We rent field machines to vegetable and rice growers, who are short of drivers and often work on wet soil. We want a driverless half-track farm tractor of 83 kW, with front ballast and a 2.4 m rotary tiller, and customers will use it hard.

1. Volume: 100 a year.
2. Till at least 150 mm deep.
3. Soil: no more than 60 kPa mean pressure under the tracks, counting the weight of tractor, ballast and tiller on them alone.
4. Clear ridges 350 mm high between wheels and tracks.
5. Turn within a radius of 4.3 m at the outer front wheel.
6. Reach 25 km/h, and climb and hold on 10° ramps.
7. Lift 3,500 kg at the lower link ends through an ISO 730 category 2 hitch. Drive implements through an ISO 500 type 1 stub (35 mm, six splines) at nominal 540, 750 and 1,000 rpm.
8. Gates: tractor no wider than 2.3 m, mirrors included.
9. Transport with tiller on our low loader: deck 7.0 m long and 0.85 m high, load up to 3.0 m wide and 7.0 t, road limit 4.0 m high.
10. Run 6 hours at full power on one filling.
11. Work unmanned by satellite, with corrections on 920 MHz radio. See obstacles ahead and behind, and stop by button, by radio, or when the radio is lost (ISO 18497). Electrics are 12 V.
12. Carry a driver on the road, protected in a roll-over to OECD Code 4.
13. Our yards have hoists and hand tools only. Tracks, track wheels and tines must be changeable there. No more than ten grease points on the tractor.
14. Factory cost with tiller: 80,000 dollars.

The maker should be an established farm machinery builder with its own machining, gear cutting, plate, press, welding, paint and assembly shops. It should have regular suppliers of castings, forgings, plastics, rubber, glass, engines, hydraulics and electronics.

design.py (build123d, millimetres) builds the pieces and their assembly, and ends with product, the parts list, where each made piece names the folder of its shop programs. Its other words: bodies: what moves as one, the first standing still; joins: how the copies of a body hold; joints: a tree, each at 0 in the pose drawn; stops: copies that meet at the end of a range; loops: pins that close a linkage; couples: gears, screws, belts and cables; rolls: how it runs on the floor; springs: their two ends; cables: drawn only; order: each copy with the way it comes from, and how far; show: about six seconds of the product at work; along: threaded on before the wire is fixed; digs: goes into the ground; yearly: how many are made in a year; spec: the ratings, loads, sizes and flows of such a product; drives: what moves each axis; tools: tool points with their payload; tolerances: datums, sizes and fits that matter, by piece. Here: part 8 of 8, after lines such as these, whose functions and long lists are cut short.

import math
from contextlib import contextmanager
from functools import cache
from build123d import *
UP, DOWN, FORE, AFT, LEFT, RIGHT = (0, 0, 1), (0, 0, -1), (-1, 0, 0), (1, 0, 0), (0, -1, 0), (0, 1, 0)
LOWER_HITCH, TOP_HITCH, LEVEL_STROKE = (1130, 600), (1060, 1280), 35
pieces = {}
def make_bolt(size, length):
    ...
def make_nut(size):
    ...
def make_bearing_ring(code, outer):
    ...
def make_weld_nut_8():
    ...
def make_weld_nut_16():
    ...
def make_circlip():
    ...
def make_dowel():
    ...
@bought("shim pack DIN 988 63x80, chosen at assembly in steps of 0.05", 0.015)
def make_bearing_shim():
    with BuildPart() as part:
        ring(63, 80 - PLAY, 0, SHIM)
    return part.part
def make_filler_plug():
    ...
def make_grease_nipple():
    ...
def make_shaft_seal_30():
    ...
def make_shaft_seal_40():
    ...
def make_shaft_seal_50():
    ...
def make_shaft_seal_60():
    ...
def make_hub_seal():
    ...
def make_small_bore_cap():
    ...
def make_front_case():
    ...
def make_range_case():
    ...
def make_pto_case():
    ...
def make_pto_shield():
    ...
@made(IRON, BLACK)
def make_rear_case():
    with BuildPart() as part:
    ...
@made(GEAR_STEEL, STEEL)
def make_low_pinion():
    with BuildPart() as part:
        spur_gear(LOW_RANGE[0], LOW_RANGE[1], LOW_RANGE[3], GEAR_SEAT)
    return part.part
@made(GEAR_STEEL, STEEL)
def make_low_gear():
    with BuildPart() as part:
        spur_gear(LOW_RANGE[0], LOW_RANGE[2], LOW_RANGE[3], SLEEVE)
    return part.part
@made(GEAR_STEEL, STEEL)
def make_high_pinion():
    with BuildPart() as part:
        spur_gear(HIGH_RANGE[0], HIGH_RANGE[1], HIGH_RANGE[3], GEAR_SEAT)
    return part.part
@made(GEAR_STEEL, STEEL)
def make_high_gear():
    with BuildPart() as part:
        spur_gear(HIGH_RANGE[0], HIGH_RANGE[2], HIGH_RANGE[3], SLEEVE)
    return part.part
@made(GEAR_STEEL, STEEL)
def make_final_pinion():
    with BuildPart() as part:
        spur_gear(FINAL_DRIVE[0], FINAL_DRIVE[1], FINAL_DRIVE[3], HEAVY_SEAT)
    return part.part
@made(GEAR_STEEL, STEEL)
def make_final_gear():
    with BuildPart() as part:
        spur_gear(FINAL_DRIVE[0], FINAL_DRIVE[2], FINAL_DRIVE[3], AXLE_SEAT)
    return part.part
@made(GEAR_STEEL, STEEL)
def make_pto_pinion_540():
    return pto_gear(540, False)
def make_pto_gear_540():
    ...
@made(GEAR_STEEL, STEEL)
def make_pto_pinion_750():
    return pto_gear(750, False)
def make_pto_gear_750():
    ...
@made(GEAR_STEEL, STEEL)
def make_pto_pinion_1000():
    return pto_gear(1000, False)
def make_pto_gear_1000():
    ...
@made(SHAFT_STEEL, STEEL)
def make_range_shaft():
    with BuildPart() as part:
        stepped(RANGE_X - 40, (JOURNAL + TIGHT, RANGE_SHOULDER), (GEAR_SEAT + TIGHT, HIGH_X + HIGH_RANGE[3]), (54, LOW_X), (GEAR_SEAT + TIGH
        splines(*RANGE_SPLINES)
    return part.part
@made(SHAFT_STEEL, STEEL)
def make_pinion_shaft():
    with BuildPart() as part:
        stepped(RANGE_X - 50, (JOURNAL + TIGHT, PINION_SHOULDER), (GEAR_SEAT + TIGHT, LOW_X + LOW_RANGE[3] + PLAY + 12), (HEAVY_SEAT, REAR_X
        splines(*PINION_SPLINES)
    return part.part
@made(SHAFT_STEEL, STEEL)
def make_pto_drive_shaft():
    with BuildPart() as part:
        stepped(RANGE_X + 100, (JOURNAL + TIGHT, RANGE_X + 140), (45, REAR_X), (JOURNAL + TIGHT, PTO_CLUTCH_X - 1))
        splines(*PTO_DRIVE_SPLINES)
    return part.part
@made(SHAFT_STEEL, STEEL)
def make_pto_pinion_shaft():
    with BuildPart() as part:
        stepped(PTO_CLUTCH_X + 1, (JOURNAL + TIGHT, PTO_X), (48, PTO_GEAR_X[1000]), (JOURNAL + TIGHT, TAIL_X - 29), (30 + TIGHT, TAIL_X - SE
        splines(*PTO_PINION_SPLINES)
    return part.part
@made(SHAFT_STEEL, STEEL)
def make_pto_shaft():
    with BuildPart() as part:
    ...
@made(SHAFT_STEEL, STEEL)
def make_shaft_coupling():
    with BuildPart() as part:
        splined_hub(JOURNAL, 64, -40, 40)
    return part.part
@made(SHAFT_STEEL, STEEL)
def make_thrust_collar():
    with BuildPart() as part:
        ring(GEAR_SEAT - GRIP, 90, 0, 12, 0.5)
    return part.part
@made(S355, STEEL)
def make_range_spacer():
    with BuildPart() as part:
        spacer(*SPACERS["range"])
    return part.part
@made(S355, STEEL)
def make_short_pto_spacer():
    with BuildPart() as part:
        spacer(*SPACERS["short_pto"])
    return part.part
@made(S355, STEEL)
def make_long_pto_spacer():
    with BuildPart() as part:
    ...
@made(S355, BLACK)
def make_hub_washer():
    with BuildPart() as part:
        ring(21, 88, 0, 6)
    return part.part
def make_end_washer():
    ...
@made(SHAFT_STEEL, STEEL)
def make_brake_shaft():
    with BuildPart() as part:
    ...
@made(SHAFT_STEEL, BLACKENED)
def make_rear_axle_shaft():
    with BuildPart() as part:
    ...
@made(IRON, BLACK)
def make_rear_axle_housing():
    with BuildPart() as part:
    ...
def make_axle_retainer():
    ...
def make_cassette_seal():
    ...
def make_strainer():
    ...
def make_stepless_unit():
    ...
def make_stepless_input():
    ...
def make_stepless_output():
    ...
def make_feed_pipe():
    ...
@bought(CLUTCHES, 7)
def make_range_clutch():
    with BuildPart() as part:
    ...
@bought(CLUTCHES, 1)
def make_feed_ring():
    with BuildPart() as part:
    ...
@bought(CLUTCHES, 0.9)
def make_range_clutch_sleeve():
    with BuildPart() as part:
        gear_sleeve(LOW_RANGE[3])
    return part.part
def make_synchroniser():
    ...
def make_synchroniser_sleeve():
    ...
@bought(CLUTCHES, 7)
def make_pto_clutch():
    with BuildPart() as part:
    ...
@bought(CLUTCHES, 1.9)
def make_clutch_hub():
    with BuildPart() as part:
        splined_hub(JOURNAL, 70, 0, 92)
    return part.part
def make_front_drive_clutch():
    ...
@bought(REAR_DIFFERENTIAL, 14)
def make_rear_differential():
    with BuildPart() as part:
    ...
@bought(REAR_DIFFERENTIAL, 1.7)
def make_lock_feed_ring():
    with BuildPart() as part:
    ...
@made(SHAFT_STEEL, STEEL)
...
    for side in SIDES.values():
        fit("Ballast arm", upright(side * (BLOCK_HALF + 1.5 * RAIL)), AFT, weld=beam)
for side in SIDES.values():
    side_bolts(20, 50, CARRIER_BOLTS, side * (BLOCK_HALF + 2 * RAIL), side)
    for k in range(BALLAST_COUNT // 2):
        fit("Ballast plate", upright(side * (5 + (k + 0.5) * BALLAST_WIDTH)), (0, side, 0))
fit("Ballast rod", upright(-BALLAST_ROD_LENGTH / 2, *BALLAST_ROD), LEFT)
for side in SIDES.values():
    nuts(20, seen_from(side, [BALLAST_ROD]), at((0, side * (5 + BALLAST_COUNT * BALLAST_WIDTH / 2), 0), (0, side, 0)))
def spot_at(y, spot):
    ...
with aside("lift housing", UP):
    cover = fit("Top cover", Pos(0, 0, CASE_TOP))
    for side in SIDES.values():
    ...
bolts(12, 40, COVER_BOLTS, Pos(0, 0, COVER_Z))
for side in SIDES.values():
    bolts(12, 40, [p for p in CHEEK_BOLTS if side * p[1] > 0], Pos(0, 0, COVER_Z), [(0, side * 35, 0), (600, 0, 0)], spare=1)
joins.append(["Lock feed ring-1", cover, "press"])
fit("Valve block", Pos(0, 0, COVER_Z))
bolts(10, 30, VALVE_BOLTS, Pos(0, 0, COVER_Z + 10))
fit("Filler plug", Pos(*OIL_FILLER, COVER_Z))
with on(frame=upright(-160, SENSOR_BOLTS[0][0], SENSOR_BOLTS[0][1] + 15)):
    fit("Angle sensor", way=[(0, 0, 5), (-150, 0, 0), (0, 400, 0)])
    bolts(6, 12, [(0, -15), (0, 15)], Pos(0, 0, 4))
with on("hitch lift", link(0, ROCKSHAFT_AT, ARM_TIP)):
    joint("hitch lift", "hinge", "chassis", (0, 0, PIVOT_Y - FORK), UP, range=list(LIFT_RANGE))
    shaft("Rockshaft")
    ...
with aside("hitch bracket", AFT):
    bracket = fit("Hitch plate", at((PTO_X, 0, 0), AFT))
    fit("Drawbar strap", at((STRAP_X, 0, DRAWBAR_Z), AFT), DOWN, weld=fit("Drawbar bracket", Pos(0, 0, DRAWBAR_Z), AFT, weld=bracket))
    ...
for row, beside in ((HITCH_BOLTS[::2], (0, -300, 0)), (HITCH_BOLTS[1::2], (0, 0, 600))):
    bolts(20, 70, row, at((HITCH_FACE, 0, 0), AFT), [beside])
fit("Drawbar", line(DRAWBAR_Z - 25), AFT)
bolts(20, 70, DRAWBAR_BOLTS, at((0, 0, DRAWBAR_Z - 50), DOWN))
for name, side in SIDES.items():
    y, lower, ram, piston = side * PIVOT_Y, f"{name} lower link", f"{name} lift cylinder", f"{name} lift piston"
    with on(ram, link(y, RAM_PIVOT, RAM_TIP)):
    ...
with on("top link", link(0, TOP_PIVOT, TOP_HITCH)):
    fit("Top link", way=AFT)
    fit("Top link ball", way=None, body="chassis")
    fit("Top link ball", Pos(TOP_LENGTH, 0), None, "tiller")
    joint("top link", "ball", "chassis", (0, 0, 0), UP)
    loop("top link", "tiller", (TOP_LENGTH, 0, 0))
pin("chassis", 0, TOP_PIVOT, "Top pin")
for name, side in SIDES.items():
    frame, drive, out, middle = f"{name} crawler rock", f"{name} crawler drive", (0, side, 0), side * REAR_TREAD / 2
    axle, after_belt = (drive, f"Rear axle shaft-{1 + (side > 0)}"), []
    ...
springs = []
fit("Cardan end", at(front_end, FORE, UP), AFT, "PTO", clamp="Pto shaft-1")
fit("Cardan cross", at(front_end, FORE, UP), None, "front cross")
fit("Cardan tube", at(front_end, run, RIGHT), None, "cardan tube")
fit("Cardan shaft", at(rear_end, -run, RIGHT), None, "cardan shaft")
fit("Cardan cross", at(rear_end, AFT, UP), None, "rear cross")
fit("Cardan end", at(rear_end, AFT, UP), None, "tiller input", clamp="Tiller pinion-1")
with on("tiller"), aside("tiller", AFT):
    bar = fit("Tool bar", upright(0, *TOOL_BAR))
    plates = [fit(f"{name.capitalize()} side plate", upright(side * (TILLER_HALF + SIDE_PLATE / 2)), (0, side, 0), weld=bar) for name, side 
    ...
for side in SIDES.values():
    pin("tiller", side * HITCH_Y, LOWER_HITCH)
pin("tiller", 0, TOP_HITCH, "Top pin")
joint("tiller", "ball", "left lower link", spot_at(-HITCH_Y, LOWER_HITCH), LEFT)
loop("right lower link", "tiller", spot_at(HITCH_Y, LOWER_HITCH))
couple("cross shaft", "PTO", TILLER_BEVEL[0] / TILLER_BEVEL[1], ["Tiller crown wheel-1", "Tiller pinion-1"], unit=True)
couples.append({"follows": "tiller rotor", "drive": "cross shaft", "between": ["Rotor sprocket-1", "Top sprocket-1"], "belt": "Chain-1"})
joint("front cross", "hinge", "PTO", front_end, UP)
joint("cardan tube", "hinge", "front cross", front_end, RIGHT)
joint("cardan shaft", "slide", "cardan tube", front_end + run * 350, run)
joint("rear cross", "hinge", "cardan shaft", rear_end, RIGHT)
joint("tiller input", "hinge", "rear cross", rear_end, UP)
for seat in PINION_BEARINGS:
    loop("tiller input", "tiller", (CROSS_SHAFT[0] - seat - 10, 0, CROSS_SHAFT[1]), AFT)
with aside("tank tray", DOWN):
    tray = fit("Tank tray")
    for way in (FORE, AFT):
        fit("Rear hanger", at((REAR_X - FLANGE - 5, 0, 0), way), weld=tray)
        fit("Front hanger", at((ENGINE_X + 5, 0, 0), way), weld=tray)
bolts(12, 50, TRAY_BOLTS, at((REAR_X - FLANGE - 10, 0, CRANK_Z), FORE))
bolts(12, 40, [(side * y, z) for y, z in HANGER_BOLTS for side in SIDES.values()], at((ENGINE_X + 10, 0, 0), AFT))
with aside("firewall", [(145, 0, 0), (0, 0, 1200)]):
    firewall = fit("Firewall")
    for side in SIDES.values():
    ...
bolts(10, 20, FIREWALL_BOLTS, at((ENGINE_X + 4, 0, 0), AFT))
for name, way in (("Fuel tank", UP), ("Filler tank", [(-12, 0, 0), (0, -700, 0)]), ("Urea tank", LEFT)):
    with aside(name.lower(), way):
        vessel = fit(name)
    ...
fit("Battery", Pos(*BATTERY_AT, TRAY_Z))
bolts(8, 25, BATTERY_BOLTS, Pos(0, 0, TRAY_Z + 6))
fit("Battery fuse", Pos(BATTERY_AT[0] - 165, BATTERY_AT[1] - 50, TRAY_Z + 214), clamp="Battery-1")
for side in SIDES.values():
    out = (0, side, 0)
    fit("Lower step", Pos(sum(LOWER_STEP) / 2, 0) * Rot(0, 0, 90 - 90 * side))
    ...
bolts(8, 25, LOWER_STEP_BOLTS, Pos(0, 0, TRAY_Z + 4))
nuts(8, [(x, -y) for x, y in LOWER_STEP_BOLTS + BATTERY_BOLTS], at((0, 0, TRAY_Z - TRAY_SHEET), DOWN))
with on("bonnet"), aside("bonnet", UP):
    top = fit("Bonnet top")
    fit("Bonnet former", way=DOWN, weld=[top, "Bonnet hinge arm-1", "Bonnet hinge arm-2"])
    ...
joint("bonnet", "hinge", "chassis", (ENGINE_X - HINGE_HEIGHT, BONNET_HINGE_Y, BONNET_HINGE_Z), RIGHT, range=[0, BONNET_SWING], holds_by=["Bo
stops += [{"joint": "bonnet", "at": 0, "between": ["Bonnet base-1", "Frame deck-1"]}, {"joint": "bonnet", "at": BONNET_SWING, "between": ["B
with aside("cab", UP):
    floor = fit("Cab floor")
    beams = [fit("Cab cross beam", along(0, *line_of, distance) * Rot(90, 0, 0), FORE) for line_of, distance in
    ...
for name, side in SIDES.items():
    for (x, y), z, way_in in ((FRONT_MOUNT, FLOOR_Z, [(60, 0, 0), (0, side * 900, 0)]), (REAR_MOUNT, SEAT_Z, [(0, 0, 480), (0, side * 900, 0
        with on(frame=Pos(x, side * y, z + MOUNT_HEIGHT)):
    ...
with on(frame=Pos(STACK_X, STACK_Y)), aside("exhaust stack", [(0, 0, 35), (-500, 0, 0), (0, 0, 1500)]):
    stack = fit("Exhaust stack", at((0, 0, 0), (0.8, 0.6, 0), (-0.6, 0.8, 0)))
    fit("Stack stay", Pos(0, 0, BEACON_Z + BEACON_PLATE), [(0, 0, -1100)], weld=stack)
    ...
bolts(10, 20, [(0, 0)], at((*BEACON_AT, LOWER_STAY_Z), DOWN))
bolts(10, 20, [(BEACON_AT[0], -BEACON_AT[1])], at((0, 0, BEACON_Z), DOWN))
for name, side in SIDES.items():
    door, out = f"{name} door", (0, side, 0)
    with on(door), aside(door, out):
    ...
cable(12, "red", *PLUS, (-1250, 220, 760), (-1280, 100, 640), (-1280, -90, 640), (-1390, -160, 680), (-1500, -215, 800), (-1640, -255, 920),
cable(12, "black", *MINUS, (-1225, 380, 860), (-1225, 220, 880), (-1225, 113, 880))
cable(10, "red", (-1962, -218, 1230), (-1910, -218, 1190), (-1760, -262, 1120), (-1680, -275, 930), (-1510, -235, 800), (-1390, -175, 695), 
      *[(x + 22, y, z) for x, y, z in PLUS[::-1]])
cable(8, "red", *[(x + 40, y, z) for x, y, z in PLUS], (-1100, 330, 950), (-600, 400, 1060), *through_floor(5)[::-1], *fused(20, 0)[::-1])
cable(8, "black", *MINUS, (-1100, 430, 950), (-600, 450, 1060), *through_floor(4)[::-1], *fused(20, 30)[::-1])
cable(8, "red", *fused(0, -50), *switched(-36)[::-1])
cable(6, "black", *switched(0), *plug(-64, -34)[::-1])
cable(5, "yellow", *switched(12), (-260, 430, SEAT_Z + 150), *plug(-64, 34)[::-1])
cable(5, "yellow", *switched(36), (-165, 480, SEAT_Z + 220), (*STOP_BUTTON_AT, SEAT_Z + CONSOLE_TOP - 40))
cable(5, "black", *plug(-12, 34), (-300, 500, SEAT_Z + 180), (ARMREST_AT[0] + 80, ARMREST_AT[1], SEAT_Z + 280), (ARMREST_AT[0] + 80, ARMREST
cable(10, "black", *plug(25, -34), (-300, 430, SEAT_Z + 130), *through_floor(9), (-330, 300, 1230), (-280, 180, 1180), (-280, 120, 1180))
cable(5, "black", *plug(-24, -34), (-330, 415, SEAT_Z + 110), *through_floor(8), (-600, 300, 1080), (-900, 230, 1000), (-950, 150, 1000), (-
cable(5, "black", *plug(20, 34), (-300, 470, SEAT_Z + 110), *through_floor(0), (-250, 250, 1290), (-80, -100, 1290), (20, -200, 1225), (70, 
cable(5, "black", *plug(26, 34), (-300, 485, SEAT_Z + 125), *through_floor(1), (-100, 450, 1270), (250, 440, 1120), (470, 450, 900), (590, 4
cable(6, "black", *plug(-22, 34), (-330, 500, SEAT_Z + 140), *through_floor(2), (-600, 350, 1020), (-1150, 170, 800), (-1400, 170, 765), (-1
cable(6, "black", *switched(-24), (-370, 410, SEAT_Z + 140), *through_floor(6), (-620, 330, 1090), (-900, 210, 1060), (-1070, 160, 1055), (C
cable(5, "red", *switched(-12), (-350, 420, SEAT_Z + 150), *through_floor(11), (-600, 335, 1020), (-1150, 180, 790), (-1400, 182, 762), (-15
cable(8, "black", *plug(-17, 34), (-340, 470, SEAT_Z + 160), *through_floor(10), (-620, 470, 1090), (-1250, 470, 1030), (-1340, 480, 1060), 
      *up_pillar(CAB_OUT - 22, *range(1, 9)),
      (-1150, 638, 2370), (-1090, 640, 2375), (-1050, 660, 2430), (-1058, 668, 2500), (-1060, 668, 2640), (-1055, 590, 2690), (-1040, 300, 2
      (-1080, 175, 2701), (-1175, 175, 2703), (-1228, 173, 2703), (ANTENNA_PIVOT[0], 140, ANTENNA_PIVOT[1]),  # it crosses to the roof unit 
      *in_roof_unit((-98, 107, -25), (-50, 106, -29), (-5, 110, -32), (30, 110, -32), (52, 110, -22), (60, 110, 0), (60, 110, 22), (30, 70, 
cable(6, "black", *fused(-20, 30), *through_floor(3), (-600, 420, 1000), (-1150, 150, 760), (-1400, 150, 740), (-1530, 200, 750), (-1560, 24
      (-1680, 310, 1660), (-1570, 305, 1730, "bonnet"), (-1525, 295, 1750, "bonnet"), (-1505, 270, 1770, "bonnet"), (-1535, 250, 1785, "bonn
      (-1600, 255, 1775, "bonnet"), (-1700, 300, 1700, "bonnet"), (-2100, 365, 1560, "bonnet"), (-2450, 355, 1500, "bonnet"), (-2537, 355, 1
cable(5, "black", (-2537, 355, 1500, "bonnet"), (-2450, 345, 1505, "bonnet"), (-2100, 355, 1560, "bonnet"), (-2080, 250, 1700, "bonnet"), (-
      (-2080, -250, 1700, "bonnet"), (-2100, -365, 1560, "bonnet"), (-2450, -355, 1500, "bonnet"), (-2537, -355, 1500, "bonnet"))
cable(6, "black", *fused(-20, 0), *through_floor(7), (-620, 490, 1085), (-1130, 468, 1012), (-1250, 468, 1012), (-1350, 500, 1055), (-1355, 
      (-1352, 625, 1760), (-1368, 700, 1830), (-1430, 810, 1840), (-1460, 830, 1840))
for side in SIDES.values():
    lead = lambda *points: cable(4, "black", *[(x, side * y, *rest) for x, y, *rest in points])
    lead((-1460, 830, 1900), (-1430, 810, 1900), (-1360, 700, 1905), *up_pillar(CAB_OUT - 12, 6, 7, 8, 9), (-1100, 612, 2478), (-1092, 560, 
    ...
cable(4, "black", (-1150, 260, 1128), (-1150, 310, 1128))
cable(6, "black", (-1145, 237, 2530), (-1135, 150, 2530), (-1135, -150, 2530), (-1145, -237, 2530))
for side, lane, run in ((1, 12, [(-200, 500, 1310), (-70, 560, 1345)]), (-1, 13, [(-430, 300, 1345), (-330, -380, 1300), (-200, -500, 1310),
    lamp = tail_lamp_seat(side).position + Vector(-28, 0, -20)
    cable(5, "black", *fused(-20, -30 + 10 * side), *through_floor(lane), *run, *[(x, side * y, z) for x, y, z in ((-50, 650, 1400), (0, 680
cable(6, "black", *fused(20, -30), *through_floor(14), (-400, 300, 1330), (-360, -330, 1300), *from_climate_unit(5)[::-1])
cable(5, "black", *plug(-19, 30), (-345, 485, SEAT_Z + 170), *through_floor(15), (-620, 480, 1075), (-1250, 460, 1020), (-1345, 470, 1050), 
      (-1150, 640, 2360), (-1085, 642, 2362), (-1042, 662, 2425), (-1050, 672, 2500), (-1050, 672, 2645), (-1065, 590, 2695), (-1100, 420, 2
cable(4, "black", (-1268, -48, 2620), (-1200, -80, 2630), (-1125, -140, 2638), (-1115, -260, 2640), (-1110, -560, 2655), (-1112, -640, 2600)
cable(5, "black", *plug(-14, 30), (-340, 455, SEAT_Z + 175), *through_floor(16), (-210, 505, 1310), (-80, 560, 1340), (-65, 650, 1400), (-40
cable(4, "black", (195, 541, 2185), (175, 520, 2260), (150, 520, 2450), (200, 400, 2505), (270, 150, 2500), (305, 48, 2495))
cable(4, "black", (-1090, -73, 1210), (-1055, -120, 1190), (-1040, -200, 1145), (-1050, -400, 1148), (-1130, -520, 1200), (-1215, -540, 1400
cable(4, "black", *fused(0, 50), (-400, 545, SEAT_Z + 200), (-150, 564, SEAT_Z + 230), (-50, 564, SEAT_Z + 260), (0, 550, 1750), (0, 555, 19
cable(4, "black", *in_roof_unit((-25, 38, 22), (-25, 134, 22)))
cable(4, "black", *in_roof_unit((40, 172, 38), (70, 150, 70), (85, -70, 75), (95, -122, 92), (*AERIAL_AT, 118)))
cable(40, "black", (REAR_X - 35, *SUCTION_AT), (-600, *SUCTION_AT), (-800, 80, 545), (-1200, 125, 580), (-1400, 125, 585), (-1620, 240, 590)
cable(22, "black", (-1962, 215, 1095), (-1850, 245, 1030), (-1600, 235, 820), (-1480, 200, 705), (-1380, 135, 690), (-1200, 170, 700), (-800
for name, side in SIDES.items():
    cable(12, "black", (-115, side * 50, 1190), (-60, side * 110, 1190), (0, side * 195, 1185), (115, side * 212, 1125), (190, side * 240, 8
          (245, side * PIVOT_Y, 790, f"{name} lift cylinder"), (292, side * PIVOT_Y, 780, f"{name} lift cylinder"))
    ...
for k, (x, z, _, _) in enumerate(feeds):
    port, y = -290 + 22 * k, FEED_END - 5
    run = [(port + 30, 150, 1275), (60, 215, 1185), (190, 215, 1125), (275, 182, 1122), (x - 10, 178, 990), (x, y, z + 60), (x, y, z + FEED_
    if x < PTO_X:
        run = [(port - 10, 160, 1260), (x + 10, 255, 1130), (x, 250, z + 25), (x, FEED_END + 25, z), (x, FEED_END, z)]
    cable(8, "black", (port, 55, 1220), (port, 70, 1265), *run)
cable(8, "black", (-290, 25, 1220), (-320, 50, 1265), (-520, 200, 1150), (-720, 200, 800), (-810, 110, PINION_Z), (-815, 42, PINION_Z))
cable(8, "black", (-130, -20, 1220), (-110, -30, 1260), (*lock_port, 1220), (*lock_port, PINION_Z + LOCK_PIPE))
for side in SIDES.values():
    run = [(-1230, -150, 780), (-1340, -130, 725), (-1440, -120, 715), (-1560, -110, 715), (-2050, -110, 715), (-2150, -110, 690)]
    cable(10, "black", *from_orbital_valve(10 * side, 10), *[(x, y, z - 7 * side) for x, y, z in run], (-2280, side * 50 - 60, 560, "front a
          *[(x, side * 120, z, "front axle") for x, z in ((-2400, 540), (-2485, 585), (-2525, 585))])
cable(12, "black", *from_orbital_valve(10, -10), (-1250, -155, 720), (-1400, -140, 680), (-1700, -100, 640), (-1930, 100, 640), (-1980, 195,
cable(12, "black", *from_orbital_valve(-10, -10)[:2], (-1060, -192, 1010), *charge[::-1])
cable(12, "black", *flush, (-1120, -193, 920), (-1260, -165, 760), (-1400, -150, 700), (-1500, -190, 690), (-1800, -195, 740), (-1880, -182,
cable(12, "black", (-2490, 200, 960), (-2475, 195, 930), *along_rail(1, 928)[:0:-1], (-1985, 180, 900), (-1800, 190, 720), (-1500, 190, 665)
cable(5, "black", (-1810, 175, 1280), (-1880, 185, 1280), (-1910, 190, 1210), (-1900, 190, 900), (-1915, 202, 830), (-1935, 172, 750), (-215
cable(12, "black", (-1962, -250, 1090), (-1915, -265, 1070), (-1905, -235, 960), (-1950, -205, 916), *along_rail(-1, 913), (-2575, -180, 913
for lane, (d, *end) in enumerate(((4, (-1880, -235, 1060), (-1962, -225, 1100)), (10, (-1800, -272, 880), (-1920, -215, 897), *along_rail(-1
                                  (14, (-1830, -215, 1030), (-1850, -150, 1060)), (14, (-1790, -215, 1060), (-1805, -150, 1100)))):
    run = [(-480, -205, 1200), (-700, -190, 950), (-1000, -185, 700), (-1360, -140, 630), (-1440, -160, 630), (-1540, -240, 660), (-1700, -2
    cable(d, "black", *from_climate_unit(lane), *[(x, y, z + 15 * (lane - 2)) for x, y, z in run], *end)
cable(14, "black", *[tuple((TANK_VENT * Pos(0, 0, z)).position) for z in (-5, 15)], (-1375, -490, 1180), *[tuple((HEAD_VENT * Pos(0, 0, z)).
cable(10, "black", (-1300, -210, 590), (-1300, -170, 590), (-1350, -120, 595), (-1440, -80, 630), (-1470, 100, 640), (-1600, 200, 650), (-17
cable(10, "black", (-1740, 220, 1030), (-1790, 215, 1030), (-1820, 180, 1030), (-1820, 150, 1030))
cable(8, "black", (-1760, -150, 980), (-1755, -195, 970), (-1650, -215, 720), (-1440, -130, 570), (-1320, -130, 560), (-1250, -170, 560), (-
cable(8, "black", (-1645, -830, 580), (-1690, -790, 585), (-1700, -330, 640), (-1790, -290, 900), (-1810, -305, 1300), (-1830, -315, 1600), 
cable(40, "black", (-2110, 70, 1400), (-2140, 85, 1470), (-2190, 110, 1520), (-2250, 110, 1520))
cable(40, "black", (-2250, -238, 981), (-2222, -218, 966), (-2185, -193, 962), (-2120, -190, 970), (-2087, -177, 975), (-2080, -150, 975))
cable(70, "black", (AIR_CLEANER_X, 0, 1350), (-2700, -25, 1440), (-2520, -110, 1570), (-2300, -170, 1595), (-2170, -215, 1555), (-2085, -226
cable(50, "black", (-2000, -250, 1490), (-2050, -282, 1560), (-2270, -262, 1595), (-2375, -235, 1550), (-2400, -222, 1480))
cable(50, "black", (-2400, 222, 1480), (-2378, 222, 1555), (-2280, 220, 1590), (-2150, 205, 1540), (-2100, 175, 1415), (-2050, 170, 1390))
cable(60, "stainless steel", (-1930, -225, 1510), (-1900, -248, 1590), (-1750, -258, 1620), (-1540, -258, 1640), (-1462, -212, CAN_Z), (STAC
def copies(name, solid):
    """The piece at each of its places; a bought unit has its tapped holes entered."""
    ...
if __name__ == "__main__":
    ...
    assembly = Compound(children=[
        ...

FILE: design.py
        *copies("Synchroniser", make_synchroniser()),  # Synchroniser
        *copies("Synchroniser sleeve", make_synchroniser_sleeve()),  # Synchroniser sleeve
        *copies("Pto gear 540", make_pto_gear_540()),  # Pto gear 540
        *copies("Pto gear 750", make_pto_gear_750()),  # Pto gear 750
        *copies("Pto gear 1000", make_pto_gear_1000()),  # Pto gear 1000
        *copies("Dowel", make_dowel()),  # Dowel
        *copies("Pto case", make_pto_case()),  # Pto case
        *copies("Bolt M12x40", make_bolt(12, 40)),  # Bolt M12x40
        *copies("Range case", make_range_case()),  # Range case
        *copies("Bearing NUP206 outer", make_bearing_ring("NUP206", outer=True)),  # Bearing NUP206 outer
        *copies("Bearing NUP206 inner", make_bearing_ring("NUP206", outer=False)),  # Bearing NUP206 inner
        *copies("Bearing 30208 outer", make_bearing_ring("30208", outer=True)),  # Bearing 30208 outer
        *copies("Bearing 30208 inner", make_bearing_ring("30208", outer=False)),  # Bearing 30208 inner
        *copies("Feed pipe", make_feed_pipe()),  # Feed pipe
        *copies("Circlip", make_circlip()),  # Circlip
        *copies("Small bore cap", make_small_bore_cap()),  # Small bore cap
        *copies("Shaft seal 40", make_shaft_seal_40()),  # Shaft seal 40
        *copies("Bolt M12x20", make_bolt(12, 20)),  # Bolt M12x20
        *copies("Strainer", make_strainer()),  # Strainer
        *copies("Pto shield", make_pto_shield()),  # Pto shield
        *copies("Bolt M10x20", make_bolt(10, 20)),  # Bolt M10x20
        *copies("Stepless unit", make_stepless_unit()),  # Stepless unit
        *copies("Stepless output", make_stepless_output()),  # Stepless output
        *copies("Stepless input", make_stepless_input()),  # Stepless input
        *copies("Front drive clutch", make_front_drive_clutch()),  # Front drive clutch
        *copies("Engine", make_engine()),  # Engine
        *copies("Crankshaft", make_crankshaft()),  # Crankshaft
        *copies("Fan pulley", make_fan_pulley()),  # Fan pulley
        *copies("Damper", make_damper()),  # Damper
        *copies("Flywheel cover", make_flywheel_cover()),  # Flywheel cover
        *copies("Front cab bracket", make_front_cab_bracket()),  # Front cab bracket
        *copies("Front case", make_front_case()),  # Front case
        *copies("Fan", make_fan()),  # Fan
        *copies("Bolt M8x25", make_bolt(8, 25)),  # Bolt M8x25
        *copies("Starter", make_starter()),  # Starter
        *copies("Hydraulic pump", make_hydraulic_pump()),  # Hydraulic pump
        *copies("Compressor", make_compressor()),  # Compressor
        *copies("Compressor pulley", make_compressor_pulley()),  # Compressor pulley
        *copies("Alternator", make_alternator()),  # Alternator
        *copies("Alternator pulley", make_alternator_pulley()),  # Alternator pulley
        *copies("Water separator", make_water_separator()),  # Water separator
        *copies("Engine controller", make_engine_controller()),  # Engine controller
        *copies("Fan belt", make_fan_belt()),  # Fan belt
        *copies("Propeller shaft", make_propeller_shaft()),  # Propeller shaft
        *copies("Shaft guard", make_shaft_guard()),  # Shaft guard
        *copies("Frame deck", make_frame_deck()),  # Frame deck
        *copies("Frame rail", make_frame_rail()),  # Frame rail
        *copies("Frame nose", make_frame_nose()),  # Frame nose
        *copies("Axle centre", make_axle_centre()),  # Axle centre
        *copies("Filler plug", make_filler_plug()),  # Filler plug
        *copies("Front differential", make_front_differential()),  # Front differential
        *copies("Pivot tube", make_pivot_tube()),  # Pivot tube
        *copies("Front pinion", make_front_pinion()),  # Front pinion
        *copies("Shaft seal 30", make_shaft_seal_30()),  # Shaft seal 30
        *copies("Axle arm", make_axle_arm()),  # Axle arm
        *copies("Half shaft", make_half_shaft()),  # Half shaft
        *copies("Knuckle", make_knuckle()),  # Knuckle
        *copies("Kingpin bush", make_kingpin_bush()),  # Kingpin bush
        *copies("Lower kingpin bush", make_lower_kingpin_bush()),  # Lower kingpin bush
        *copies("Hub crown wheel", make_hub_crown_wheel()),  # Hub crown wheel
        *copies("Kingpin gear", make_kingpin_gear()),  # Kingpin gear
        *copies("Ring gear", make_ring_gear()),  # Ring gear
        *copies("Axle head", make_axle_head()),  # Axle head
        *copies("Kingpin sleeve", make_kingpin_sleeve()),  # Kingpin sleeve
        *copies("Needle bearing", make_needle_bearing()),  # Needle bearing
        *copies("Kingpin seal", make_kingpin_seal()),  # Kingpin seal
        *copies("Kingpin shaft", make_kingpin_shaft()),  # Kingpin shaft
        *copies("Kingpin cap", make_kingpin_cap()),  # Kingpin cap
        *copies("Bolt M16x45", make_bolt(16, 45)),  # Bolt M16x45
        *copies("Lower kingpin", make_lower_kingpin()),  # Lower kingpin
        *copies("Grease nipple", make_grease_nipple()),  # Grease nipple
        *copies("Hub carrier", make_hub_carrier()),  # Hub carrier
        *copies("Wheel shaft", make_wheel_shaft()),  # Wheel shaft
        *copies("Planet carrier", make_planet_carrier()),  # Planet carrier
        *copies("Hub collar", make_hub_collar()),  # Hub collar
        *copies("Hub seal", make_hub_seal()),  # Hub seal
        *copies("Wheel hub", make_wheel_hub()),  # Wheel hub
        *copies("Nut M20", make_nut(20)),  # Nut M20
        *copies("Axle support", make_axle_support()),  # Axle support
        *copies("Pivot bush", make_pivot_bush()),  # Pivot bush
        *copies("Angle sensor", make_angle_sensor()),  # Angle sensor
        *copies("Bolt M6x12", make_bolt(6, 12)),  # Bolt M6x12
        *copies("Steering cylinder", make_steering_cylinder()),  # Steering cylinder
        *copies("Steering rod", make_steering_rod()),  # Steering rod
        *copies("Tie rod", make_tie_rod()),  # Tie rod
        *copies("Tie rod stud", make_tie_rod_stud()),  # Tie rod stud
        *copies("Radiator", make_radiator()),  # Radiator
        *copies("Fan shroud", make_fan_shroud()),  # Fan shroud
        *copies("Charge cooler", make_charge_cooler()),  # Charge cooler
        *copies("Oil cooler", make_oil_cooler()),  # Oil cooler
        *copies("Condenser", make_condenser()),  # Condenser
        *copies("Air cleaner", make_air_cleaner()),  # Air cleaner
        *copies("Soot filter", make_soot_filter()),  # Soot filter
        *copies("Reduction catalyst", make_reduction_catalyst()),  # Reduction catalyst
        *copies("Mixing pipe", make_mixing_pipe()),  # Mixing pipe
        *copies("Tail pipe", make_tail_pipe()),  # Tail pipe
        *copies("Pipe clamp", make_pipe_clamp()),  # Pipe clamp
        *copies("Exhaust shelf", make_exhaust_shelf()),  # Exhaust shelf
        *copies("Rim", make_rim()),  # Rim
        *copies("Rim lug", make_rim_lug()),  # Rim lug
        *copies("Tyre", make_tyre()),  # Tyre
        *copies("Wheel disc", make_wheel_disc()),  # Wheel disc
        *copies("Bolt M16x30", make_bolt(16, 30)),  # Bolt M16x30
        *copies("Ballast beam", make_ballast_beam()),  # Ballast beam
        *copies("Ballast rib", make_ballast_rib()),  # Ballast rib
        *copies("Ballast arm", make_ballast_arm()),  # Ballast arm
        *copies("Ballast plate", make_ballast_plate()),  # Ballast plate
        *copies("Ballast rod", make_ballast_rod()),  # Ballast rod
        *copies("Top cover", make_top_cover()),  # Top cover
        *copies("Top link bracket", make_top_link_bracket()),  # Top link bracket
        *copies("Lift cheek", make_lift_cheek()),  # Lift cheek
        *copies("Rockshaft boss", make_rockshaft_boss()),  # Rockshaft boss
        *copies("Rockshaft bush", make_rockshaft_bush()),  # Rockshaft bush
        *copies("Valve block", make_valve_block()),  # Valve block
        *copies("Rockshaft", make_rockshaft()),  # Rockshaft
        *copies("Lift arm hub", make_lift_arm_hub()),  # Lift arm hub
        *copies("Ram arm", make_ram_arm()),  # Ram arm
        *copies("Lift arm", make_lift_arm()),  # Lift arm
        *copies("Hitch plate", make_hitch_plate()),  # Hitch plate
        *copies("Drawbar bracket", make_drawbar_bracket()),  # Drawbar bracket
        *copies("Drawbar strap", make_drawbar_strap()),  # Drawbar strap
        *copies("Drawbar rib", make_drawbar_rib()),  # Drawbar rib
        *copies("Hitch lug", make_hitch_lug()),  # Hitch lug
        *copies("Bolt M20x70", make_bolt(20, 70)),  # Bolt M20x70
        *copies("Drawbar", make_drawbar()),  # Drawbar
        *copies("Lift cylinder", make_lift_cylinder()),  # Lift cylinder
        *copies("Lift piston", make_lift_piston()),  # Lift piston
        *copies("Link pin", make_link_pin()),  # Link pin
        *copies("Lower link", make_lower_link()),  # Lower link
        *copies("Stabiliser lug", make_stabiliser_lug()),  # Stabiliser lug
        *copies("Ball end", make_ball_end()),  # Ball end
        *copies("Link ball", make_link_ball()),  # Link ball
        *copies("Lift rod", make_lift_rod()),  # Lift rod
        *copies("Stabiliser", make_stabiliser()),  # Stabiliser
        *copies("Stabiliser rod", make_stabiliser_rod()),  # Stabiliser rod
        *copies("Level cylinder", make_level_cylinder()),  # Level cylinder
        *copies("Level piston", make_level_piston()),  # Level piston
        *copies("Top link", make_top_link()),  # Top link
        *copies("Top link ball", make_top_link_ball()),  # Top link ball
        *copies("Top pin", make_top_pin()),  # Top pin
        *copies("Rock peg", make_rock_peg()),  # Rock peg
        *copies("Inner yoke", make_inner_yoke()),  # Inner yoke
        *copies("Inner yoke boss", make_inner_yoke_boss()),  # Inner yoke boss
        *copies("Rock stop", make_rock_stop()),  # Rock stop
        *copies("Yoke bush", make_yoke_bush()),  # Yoke bush
        *copies("Axle retainer", make_axle_retainer()),  # Axle retainer
        *copies("Cassette seal", make_cassette_seal()),  # Cassette seal
        *copies("Drive hub", make_drive_hub()),  # Drive hub
        *copies("Drive disc", make_drive_disc()),  # Drive disc
        *copies("Drive pin", make_drive_pin()),  # Drive pin
        *copies("Drive ring", make_drive_ring()),  # Drive ring
        *copies("Hub spacer", make_hub_spacer()),  # Hub spacer
        *copies("Axle collar", make_axle_collar()),  # Axle collar
        *copies("Track beam", make_track_beam()),  # Track beam
        *copies("Track keel", make_track_keel()),  # Track keel
        *copies("Cross arm", make_cross_arm()),  # Cross arm
        *copies("Station boss", make_station_boss()),  # Station boss
        *copies("Belt tensioner", make_belt_tensioner()),  # Belt tensioner
        *copies("Idler slider", make_idler_slider()),  # Idler slider
        *copies("Slider guide", make_slider_guide()),  # Slider guide
        *copies("Weld nut 16", make_weld_nut_16()),  # Weld nut 16
        *copies("Station shaft", make_station_shaft()),  # Station shaft
        *copies("Roller", make_roller()),  # Roller
        *copies("Idler", make_idler()),  # Idler
        *copies("Outer yoke", make_outer_yoke()),  # Outer yoke
        *copies("Outer yoke boss", make_outer_yoke_boss()),  # Outer yoke boss
        *copies("Shaft seal 60", make_shaft_seal_60()),  # Shaft seal 60
        *copies("End washer", make_end_washer()),  # End washer
        *copies("Crawler belt", make_crawler_belt()),  # Crawler belt
        *copies("Cardan end", make_cardan_end()),  # Cardan end
        *copies("Cardan cross", make_cardan_cross()),  # Cardan cross
        *copies("Cardan tube", make_cardan_tube()),  # Cardan tube
        *copies("Cardan shaft", make_cardan_shaft()),  # Cardan shaft
        *copies("Tool bar", make_tool_bar()),  # Tool bar
        *copies("Left side plate", make_left_side_plate()),  # Left side plate
        *copies("Right side plate", make_right_side_plate()),  # Right side plate
        *copies("Tiller hood", make_tiller_hood()),  # Tiller hood
        *copies("Rear flap", make_rear_flap()),  # Rear flap
        *copies("Flap tube", make_flap_tube()),  # Flap tube
        *copies("Flap lug", make_flap_lug()),  # Flap lug
        *copies("Tube gusset", make_tube_gusset()),  # Tube gusset
        *copies("Drive tube", make_drive_tube()),  # Drive tube
        *copies("Tube flange", make_tube_flange()),  # Tube flange
        *copies("Left rotor boss", make_left_rotor_boss()),  # Left rotor boss
        *copies("Flap pivot", make_flap_pivot()),  # Flap pivot
        *copies("Lower hitch lug", make_lower_hitch_lug()),  # Lower hitch lug
        *copies("Stand socket", make_stand_socket()),  # Stand socket
        *copies("Gauge bracket", make_gauge_bracket()),  # Gauge bracket
        *copies("Right rotor boss", make_right_rotor_boss()),  # Right rotor boss
        *copies("Bearing boss", make_bearing_boss()),  # Bearing boss
        *copies("Flap spring", make_flap_spring()),  # Flap spring
        *copies("Spring post", make_spring_post()),  # Spring post
        *copies("Tiller gearbox", make_tiller_gearbox()),  # Tiller gearbox
        *copies("Bearing carrier", make_bearing_carrier()),  # Bearing carrier
        *copies("Crown shaft", make_crown_shaft()),  # Crown shaft
        *copies("Tiller crown wheel", make_tiller_crown_wheel()),  # Tiller crown wheel
        *copies("Shaft seal 50", make_shaft_seal_50()),  # Shaft seal 50
        *copies("Pinion quill", make_pinion_quill()),  # Pinion quill
        *copies("Tiller pinion", make_tiller_pinion()),  # Tiller pinion
        *copies("Pinion nut", make_pinion_nut()),  # Pinion nut
        *copies("Input shield", make_input_shield()),  # Input shield
        *copies("Bolt M12x50", make_bolt(12, 50)),  # Bolt M12x50
        *copies("Cross shaft", make_cross_shaft()),  # Cross shaft
        *copies("Cross coupling", make_cross_coupling()),  # Cross coupling
        *copies("Bearing NUP210 outer", make_bearing_ring("NUP210", outer=True)),  # Bearing NUP210 outer
        *copies("Bearing NUP210 inner", make_bearing_ring("NUP210", outer=False)),  # Bearing NUP210 inner
        *copies("Top sprocket", make_top_sprocket()),  # Top sprocket
        *copies("Left rotor stub", make_left_rotor_stub()),  # Left rotor stub
        *copies("Right rotor stub", make_right_rotor_stub()),  # Right rotor stub
        *copies("Rotor sprocket", make_rotor_sprocket()),  # Rotor sprocket
        *copies("Rotor tube", make_rotor_tube()),  # Rotor tube
        *copies("Tine flange", make_tine_flange()),  # Tine flange
        *copies("Rotor end", make_rotor_end()),  # Rotor end
        *copies("Left tine", make_left_tine()),  # Left tine
        *copies("Right tine", make_right_tine()),  # Right tine
        *copies("Chain", make_chain()),  # Chain
        *copies("Chain tensioner", make_chain_tensioner()),  # Chain tensioner
        *copies("Bolt M10x80", make_bolt(10, 80)),  # Bolt M10x80
        *copies("Chain case", make_chain_case()),  # Chain case
        *copies("Bolt M8x12", make_bolt(8, 12)),  # Bolt M8x12
        *copies("Mast foot", make_mast_foot()),  # Mast foot
        *copies("Mast", make_mast()),  # Mast
        *copies("Hitch head", make_hitch_head()),  # Hitch head
        *copies("Hitch leg", make_hitch_leg()),  # Hitch leg
        *copies("Gauge stem", make_gauge_stem()),  # Gauge stem
        *copies("Gauge axle", make_gauge_axle()),  # Gauge axle
        *copies("Gauge wheel", make_gauge_wheel()),  # Gauge wheel
        *copies("Tank tray", make_tank_tray()),  # Tank tray
        *copies("Rear hanger", make_rear_hanger()),  # Rear hanger
        *copies("Front hanger", make_front_hanger()),  # Front hanger
        *copies("Firewall", make_firewall()),  # Firewall
        *copies("Weld nut 8", make_weld_nut_8()),  # Weld nut 8
        *copies("Bonnet hinge", make_bonnet_hinge()),  # Bonnet hinge
        *copies("Bonnet hinge arm", make_bonnet_hinge_arm()),  # Bonnet hinge arm
        *copies("Fuel tank", make_fuel_tank()),  # Fuel tank
        *copies("Tank insert", make_tank_insert()),  # Tank insert
        *copies("Tank link", make_tank_link()),  # Tank link
        *copies("Filler tank", make_filler_tank()),  # Filler tank
        *copies("Filler head", make_filler_head()),  # Filler head
        *copies("Fuel cap", make_fuel_cap()),  # Fuel cap
        *copies("Urea tank", make_urea_tank()),  # Urea tank
        *copies("Urea cap", make_urea_cap()),  # Urea cap
        *copies("Battery", make_battery()),  # Battery
        *copies("Battery fuse", make_battery_fuse()),  # Battery fuse
        *copies("Lower step", make_lower_step()),  # Lower step
        *copies("Cover post", make_cover_post()),  # Cover post
        *copies("Engine side cover", make_engine_side_cover()),  # Engine side cover
        *copies("Mount sleeve", make_mount_sleeve()),  # Mount sleeve
        *copies("Cab mount", make_cab_mount()),  # Cab mount
        *copies("Nut M8", make_nut(8)),  # Nut M8
        *copies("Bonnet top", make_bonnet_top()),  # Bonnet top
        *copies("Bonnet former", make_bonnet_former()),  # Bonnet former
        *copies("Bonnet rib", make_bonnet_rib()),  # Bonnet rib
        *copies("Grille", make_grille()),  # Grille
        *copies("Bonnet base", make_bonnet_base()),  # Bonnet base
        *copies("Striker", make_striker()),  # Striker
        *copies("Latch", make_latch()),  # Latch
        *copies("Bonnet crest", make_bonnet_crest()),  # Bonnet crest
        *copies("Grille trim", make_grille_trim()),  # Grille trim
        *copies("Left lower lamp", make_left_lower_lamp()),  # Left lower lamp
        *copies("Left bonnet side", make_left_bonnet_side()),  # Left bonnet side
        *copies("Left headlamp", make_left_headlamp()),  # Left headlamp
        *copies("Right lower lamp", make_right_lower_lamp()),  # Right lower lamp
        *copies("Right bonnet side", make_right_bonnet_side()),  # Right bonnet side
        *copies("Right headlamp", make_right_headlamp()),  # Right headlamp
        *copies("Cab floor", make_cab_floor()),  # Cab floor
        *copies("Cab cross beam", make_cab_cross_beam()),  # Cab cross beam
        *copies("Deck beam", make_deck_beam()),  # Deck beam
        *copies("Bulkhead", make_bulkhead()),  # Bulkhead
        *copies("Cab side wall", make_cab_side_wall()),  # Cab side wall
        *copies("Front pillar", make_front_pillar()),  # Front pillar
        *copies("Fender tube", make_fender_tube()),  # Fender tube
        *copies("Door sill", make_door_sill()),  # Door sill
        *copies("Mount pad", make_mount_pad()),  # Mount pad
        *copies("Rear post", make_rear_post()),  # Rear post
        *copies("Rear pillar", make_rear_pillar()),  # Rear pillar
        *copies("Door header", make_door_header()),  # Door header
        *copies("Fender stay", make_fender_stay()),  # Fender stay
        *copies("Left fender skirt", make_left_fender_skirt()),  # Left fender skirt
        *copies("Tail lamp", make_tail_lamp()),  # Tail lamp
        *copies("Left fender", make_left_fender()),  # Left fender
        *copies("Grab rail", make_grab_rail()),  # Grab rail
        *copies("Beacon plate", make_beacon_plate()),  # Beacon plate
        *copies("Lamp stalk", make_lamp_stalk()),  # Lamp stalk
        *copies("Right fender skirt", make_right_fender_skirt()),  # Right fender skirt
        *copies("Right fender", make_right_fender()),  # Right fender
        *copies("Roof liner", make_roof_liner()),  # Roof liner
        *copies("Visor", make_visor()),  # Visor
        *copies("Roof tail", make_roof_tail()),  # Roof tail
        *copies("Work lamp", make_work_lamp()),  # Work lamp
        *copies("Lamp lens", make_lamp_lens()),  # Lamp lens
        *copies("Roof side", make_roof_side()),  # Roof side
        *copies("Roof cover", make_roof_cover()),  # Roof cover
        *copies("Roof cheek", make_roof_cheek()),  # Roof cheek
        *copies("Lamp bar", make_lamp_bar()),  # Lamp bar
        *copies("Roof", make_roof()),  # Roof
        *copies("Antenna hoop", make_antenna_hoop()),  # Antenna hoop
        *copies("Scanner bracket", make_scanner_bracket()),  # Scanner bracket
        *copies("Scanner", make_scanner()),  # Scanner
        *copies("Antenna bracket", make_antenna_bracket()),  # Antenna bracket
        *copies("Mirror arm", make_mirror_arm()),  # Mirror arm
        *copies("Mirror bracket", make_mirror_bracket()),  # Mirror bracket
        *copies("Mirror", make_mirror()),  # Mirror
        *copies("Stalk lamp", make_stalk_lamp()),  # Stalk lamp
        *copies("Indicator", make_indicator()),  # Indicator
        *copies("Status lamp", make_status_lamp()),  # Status lamp
        *copies("Antenna base", make_antenna_base()),  # Antenna base
        *copies("Antenna lug", make_antenna_lug()),  # Antenna lug
        *copies("Antenna tray", make_antenna_tray()),  # Antenna tray
        *copies("Cover gasket", make_cover_gasket()),  # Cover gasket
        *copies("Inertial unit", make_inertial_unit()),  # Inertial unit
        *copies("Wifi unit", make_wifi_unit()),  # Wifi unit
        *copies("Antenna post", make_antenna_post()),  # Antenna post
        *copies("Antenna cover", make_antenna_cover()),  # Antenna cover
        *copies("Aerial", make_aerial()),  # Aerial
        *copies("Dash cowl", make_dash_cowl()),  # Dash cowl
        *copies("Pedal", make_pedal()),  # Pedal
        *copies("Grommet", make_grommet()),  # Grommet
        *copies("Climate unit", make_climate_unit()),  # Climate unit
        *copies("Stop relay", make_stop_relay()),  # Stop relay
        *copies("Fuse box", make_fuse_box()),  # Fuse box
        *copies("Board spacer", make_board_spacer()),  # Board spacer
        *copies("Controller board", make_controller_board()),  # Controller board
        *copies("Bolt M4x8", make_bolt(4, 8)),  # Bolt M4x8
        *copies("Console", make_console()),  # Console
        *copies("Stop button", make_stop_button()),  # Stop button
        *copies("Armrest", make_armrest()),  # Armrest
        *copies("Seat", make_seat()),  # Seat
        *copies("Sun blind", make_sun_blind()),  # Sun blind
        *copies("Steering column", make_steering_column()),  # Steering column
        *copies("Steering wheel", make_steering_wheel()),  # Steering wheel
        *copies("Windscreen", make_windscreen()),  # Windscreen
        *copies("Wiper motor", make_wiper_motor()),  # Wiper motor
        *copies("Wiper arm", make_wiper_arm()),  # Wiper arm
        *copies("Rear window", make_rear_window()),  # Rear window
        *copies("Slow vehicle sign", make_slow_vehicle_sign()),  # Slow vehicle sign
        *copies("Lower pane", make_lower_pane()),  # Lower pane
        *copies("Bolt M20x180", make_bolt(20, 180)),  # Bolt M20x180
        *copies("Step bar", make_step_bar()),  # Step bar
        *copies("Upper step", make_upper_step()),  # Upper step
        *copies("Exhaust stack", make_exhaust_stack()),  # Exhaust stack
        *copies("Stack stay", make_stack_stay()),  # Stack stay
        *copies("Shield ring", make_shield_ring()),  # Shield ring
        *copies("Heat shield", make_heat_shield()),  # Heat shield
        *copies("Exhaust bellows", make_exhaust_bellows()),  # Exhaust bellows
        *copies("Door glass", make_door_glass()),  # Door glass
        *copies("Door rail", make_door_rail()),  # Door rail
        *copies("Door handle", make_door_handle()),  # Door handle
        *copies("Door hinge", make_door_hinge()),  # Door hinge
        *copies("Door hinge arm", make_door_hinge_arm()),  # Door hinge arm
    ])

STEPLESS_DRIVE, ENGINE_DRIVE = ["Stepless unit-1", "Stepless output-1"], ["Engine-1", "Crankshaft-1"]

product = {
    "name": "Driverless half-track farm tractor with rotary tiller",
    "yearly": 100,
    "pieces": pieces,
    "bodies": bodies,
    "joins": joins,  # a pressed hub with splines grips their tips, and the flanks carry the torque
    "joints": joints,
    "stops": stops,
    "loops": loops,
    "couples": couples,
    "springs": springs,
    # The stepless unit gives 500 N m for good and 900 at its relief valve, at up to 2500 rpm. The torques are those of the low range (30:1),
    # the speed that of the high one (11.4:1, 30 km/h). It drives both crawlers and both wheels, and two rams lift the hitch
    "drives": [
        {"joint": "left crawler drive", "by": STEPLESS_DRIVE, "rated": 14000, "peak": 25000, "speed": 1300, "brake": True},
        {"joint": "PTO", "by": ENGINE_DRIVE, "rated": 1450, "peak": 1800, "speed": 3260},
        {"joint": "steering", "by": ["Steering cylinder-1", "Steering rod-1"], "rated": 25000, "peak": 33000, "speed": 80},
        {"joint": "hitch lift", "by": ["Lift cylinder-1", "Lift piston-1"], "rated": 27000, "peak": 30000, "speed": 25, "brake": True},
        {"joint": "levelling", "by": ["Level cylinder-1", "Level piston-1"], "rated": 60000, "peak": 66000, "speed": 30, "brake": True},
    ],
    "tools": [{"on": "Tool bar-1", "at": spot_at(0, LOWER_HITCH), "payload_kg": 2950}],  # 3500 kg at the link ends, less the tiller
    "digs": [copy for copy in bodies["tiller rotor"] if " tine-" in copy],
    # Supply rails. 12 V, 120 A: battery 130E41, and the alternator behind a 150 A fuse and 35 mm2; 70 mm2 to the starter (600 A), and a 100 A fuse and 16 mm2 to the fuse box (80 A).
    #   Stop relay: its two channels run through the stop button and its radio stop receiver. Its three contacts, each fused in the fuse box, carry
    #     all valves (10 A, by J1 of the controller board, whose own relay it drops at J2), the steering motor (15 A) and the engine controller (20 A).
    #   5 V, 0.3 A: the board's regulator, for its processor, its CAN transceiver and the hitch sensors (J4).
    # Outputs, 1 A each on low-side switches with freewheel diodes: swash plate ahead and back (J5, J10), PTO clutch (J6), brake release (J7), lift (J8)
    #   and lower (J9). Without current engine and pump stop, the drive goes to neutral, all clutches open and the springs apply the brakes.
    # CAN and fused 12 V (J3), a lead each: levelling and clutch valves; engine controller, and on to the stroke sensor; armrest; roof unit;
    #   front scanner and status lamp; rear status lamp and scanner. CAN reaches steering motor and pedals in the motor's cable.
    # Lamps, wipers and the climate unit (20 A, with the compressor's clutch) have their own fuses and relays in the fuse box, and return through the frame.
    "cables": cables,
    "rolls": {"along": list(FORE), "wheels": [["left wheel", "Tyre-1"], ["right wheel", "Tyre-2"]], "driven_by": "left wheel"},  # the crawlers pull too
    "order": order,
    "tolerances": dowel_tolerances(),
    "show": [
        {"move": {"hitch lift": 33, "levelling": 0, "PTO": 0, "steering": -RAM_DRAWN}, "seconds": 2},
        {"move": {"hitch lift": 0, "levelling": 0, "PTO": 0}, "seconds": 1.5},
        {"move": {"hitch lift": 0, "levelling": 0, "PTO": 1440, "left crawler drive": 360}, "seconds": 3, "steady": True},
    ],
    "spec": {"grams": 5760000, "volts": 12},  # tractor 4400 kg, robot equipment 25, ballast 110 + 14 x 48, tiller an estimated 550
}
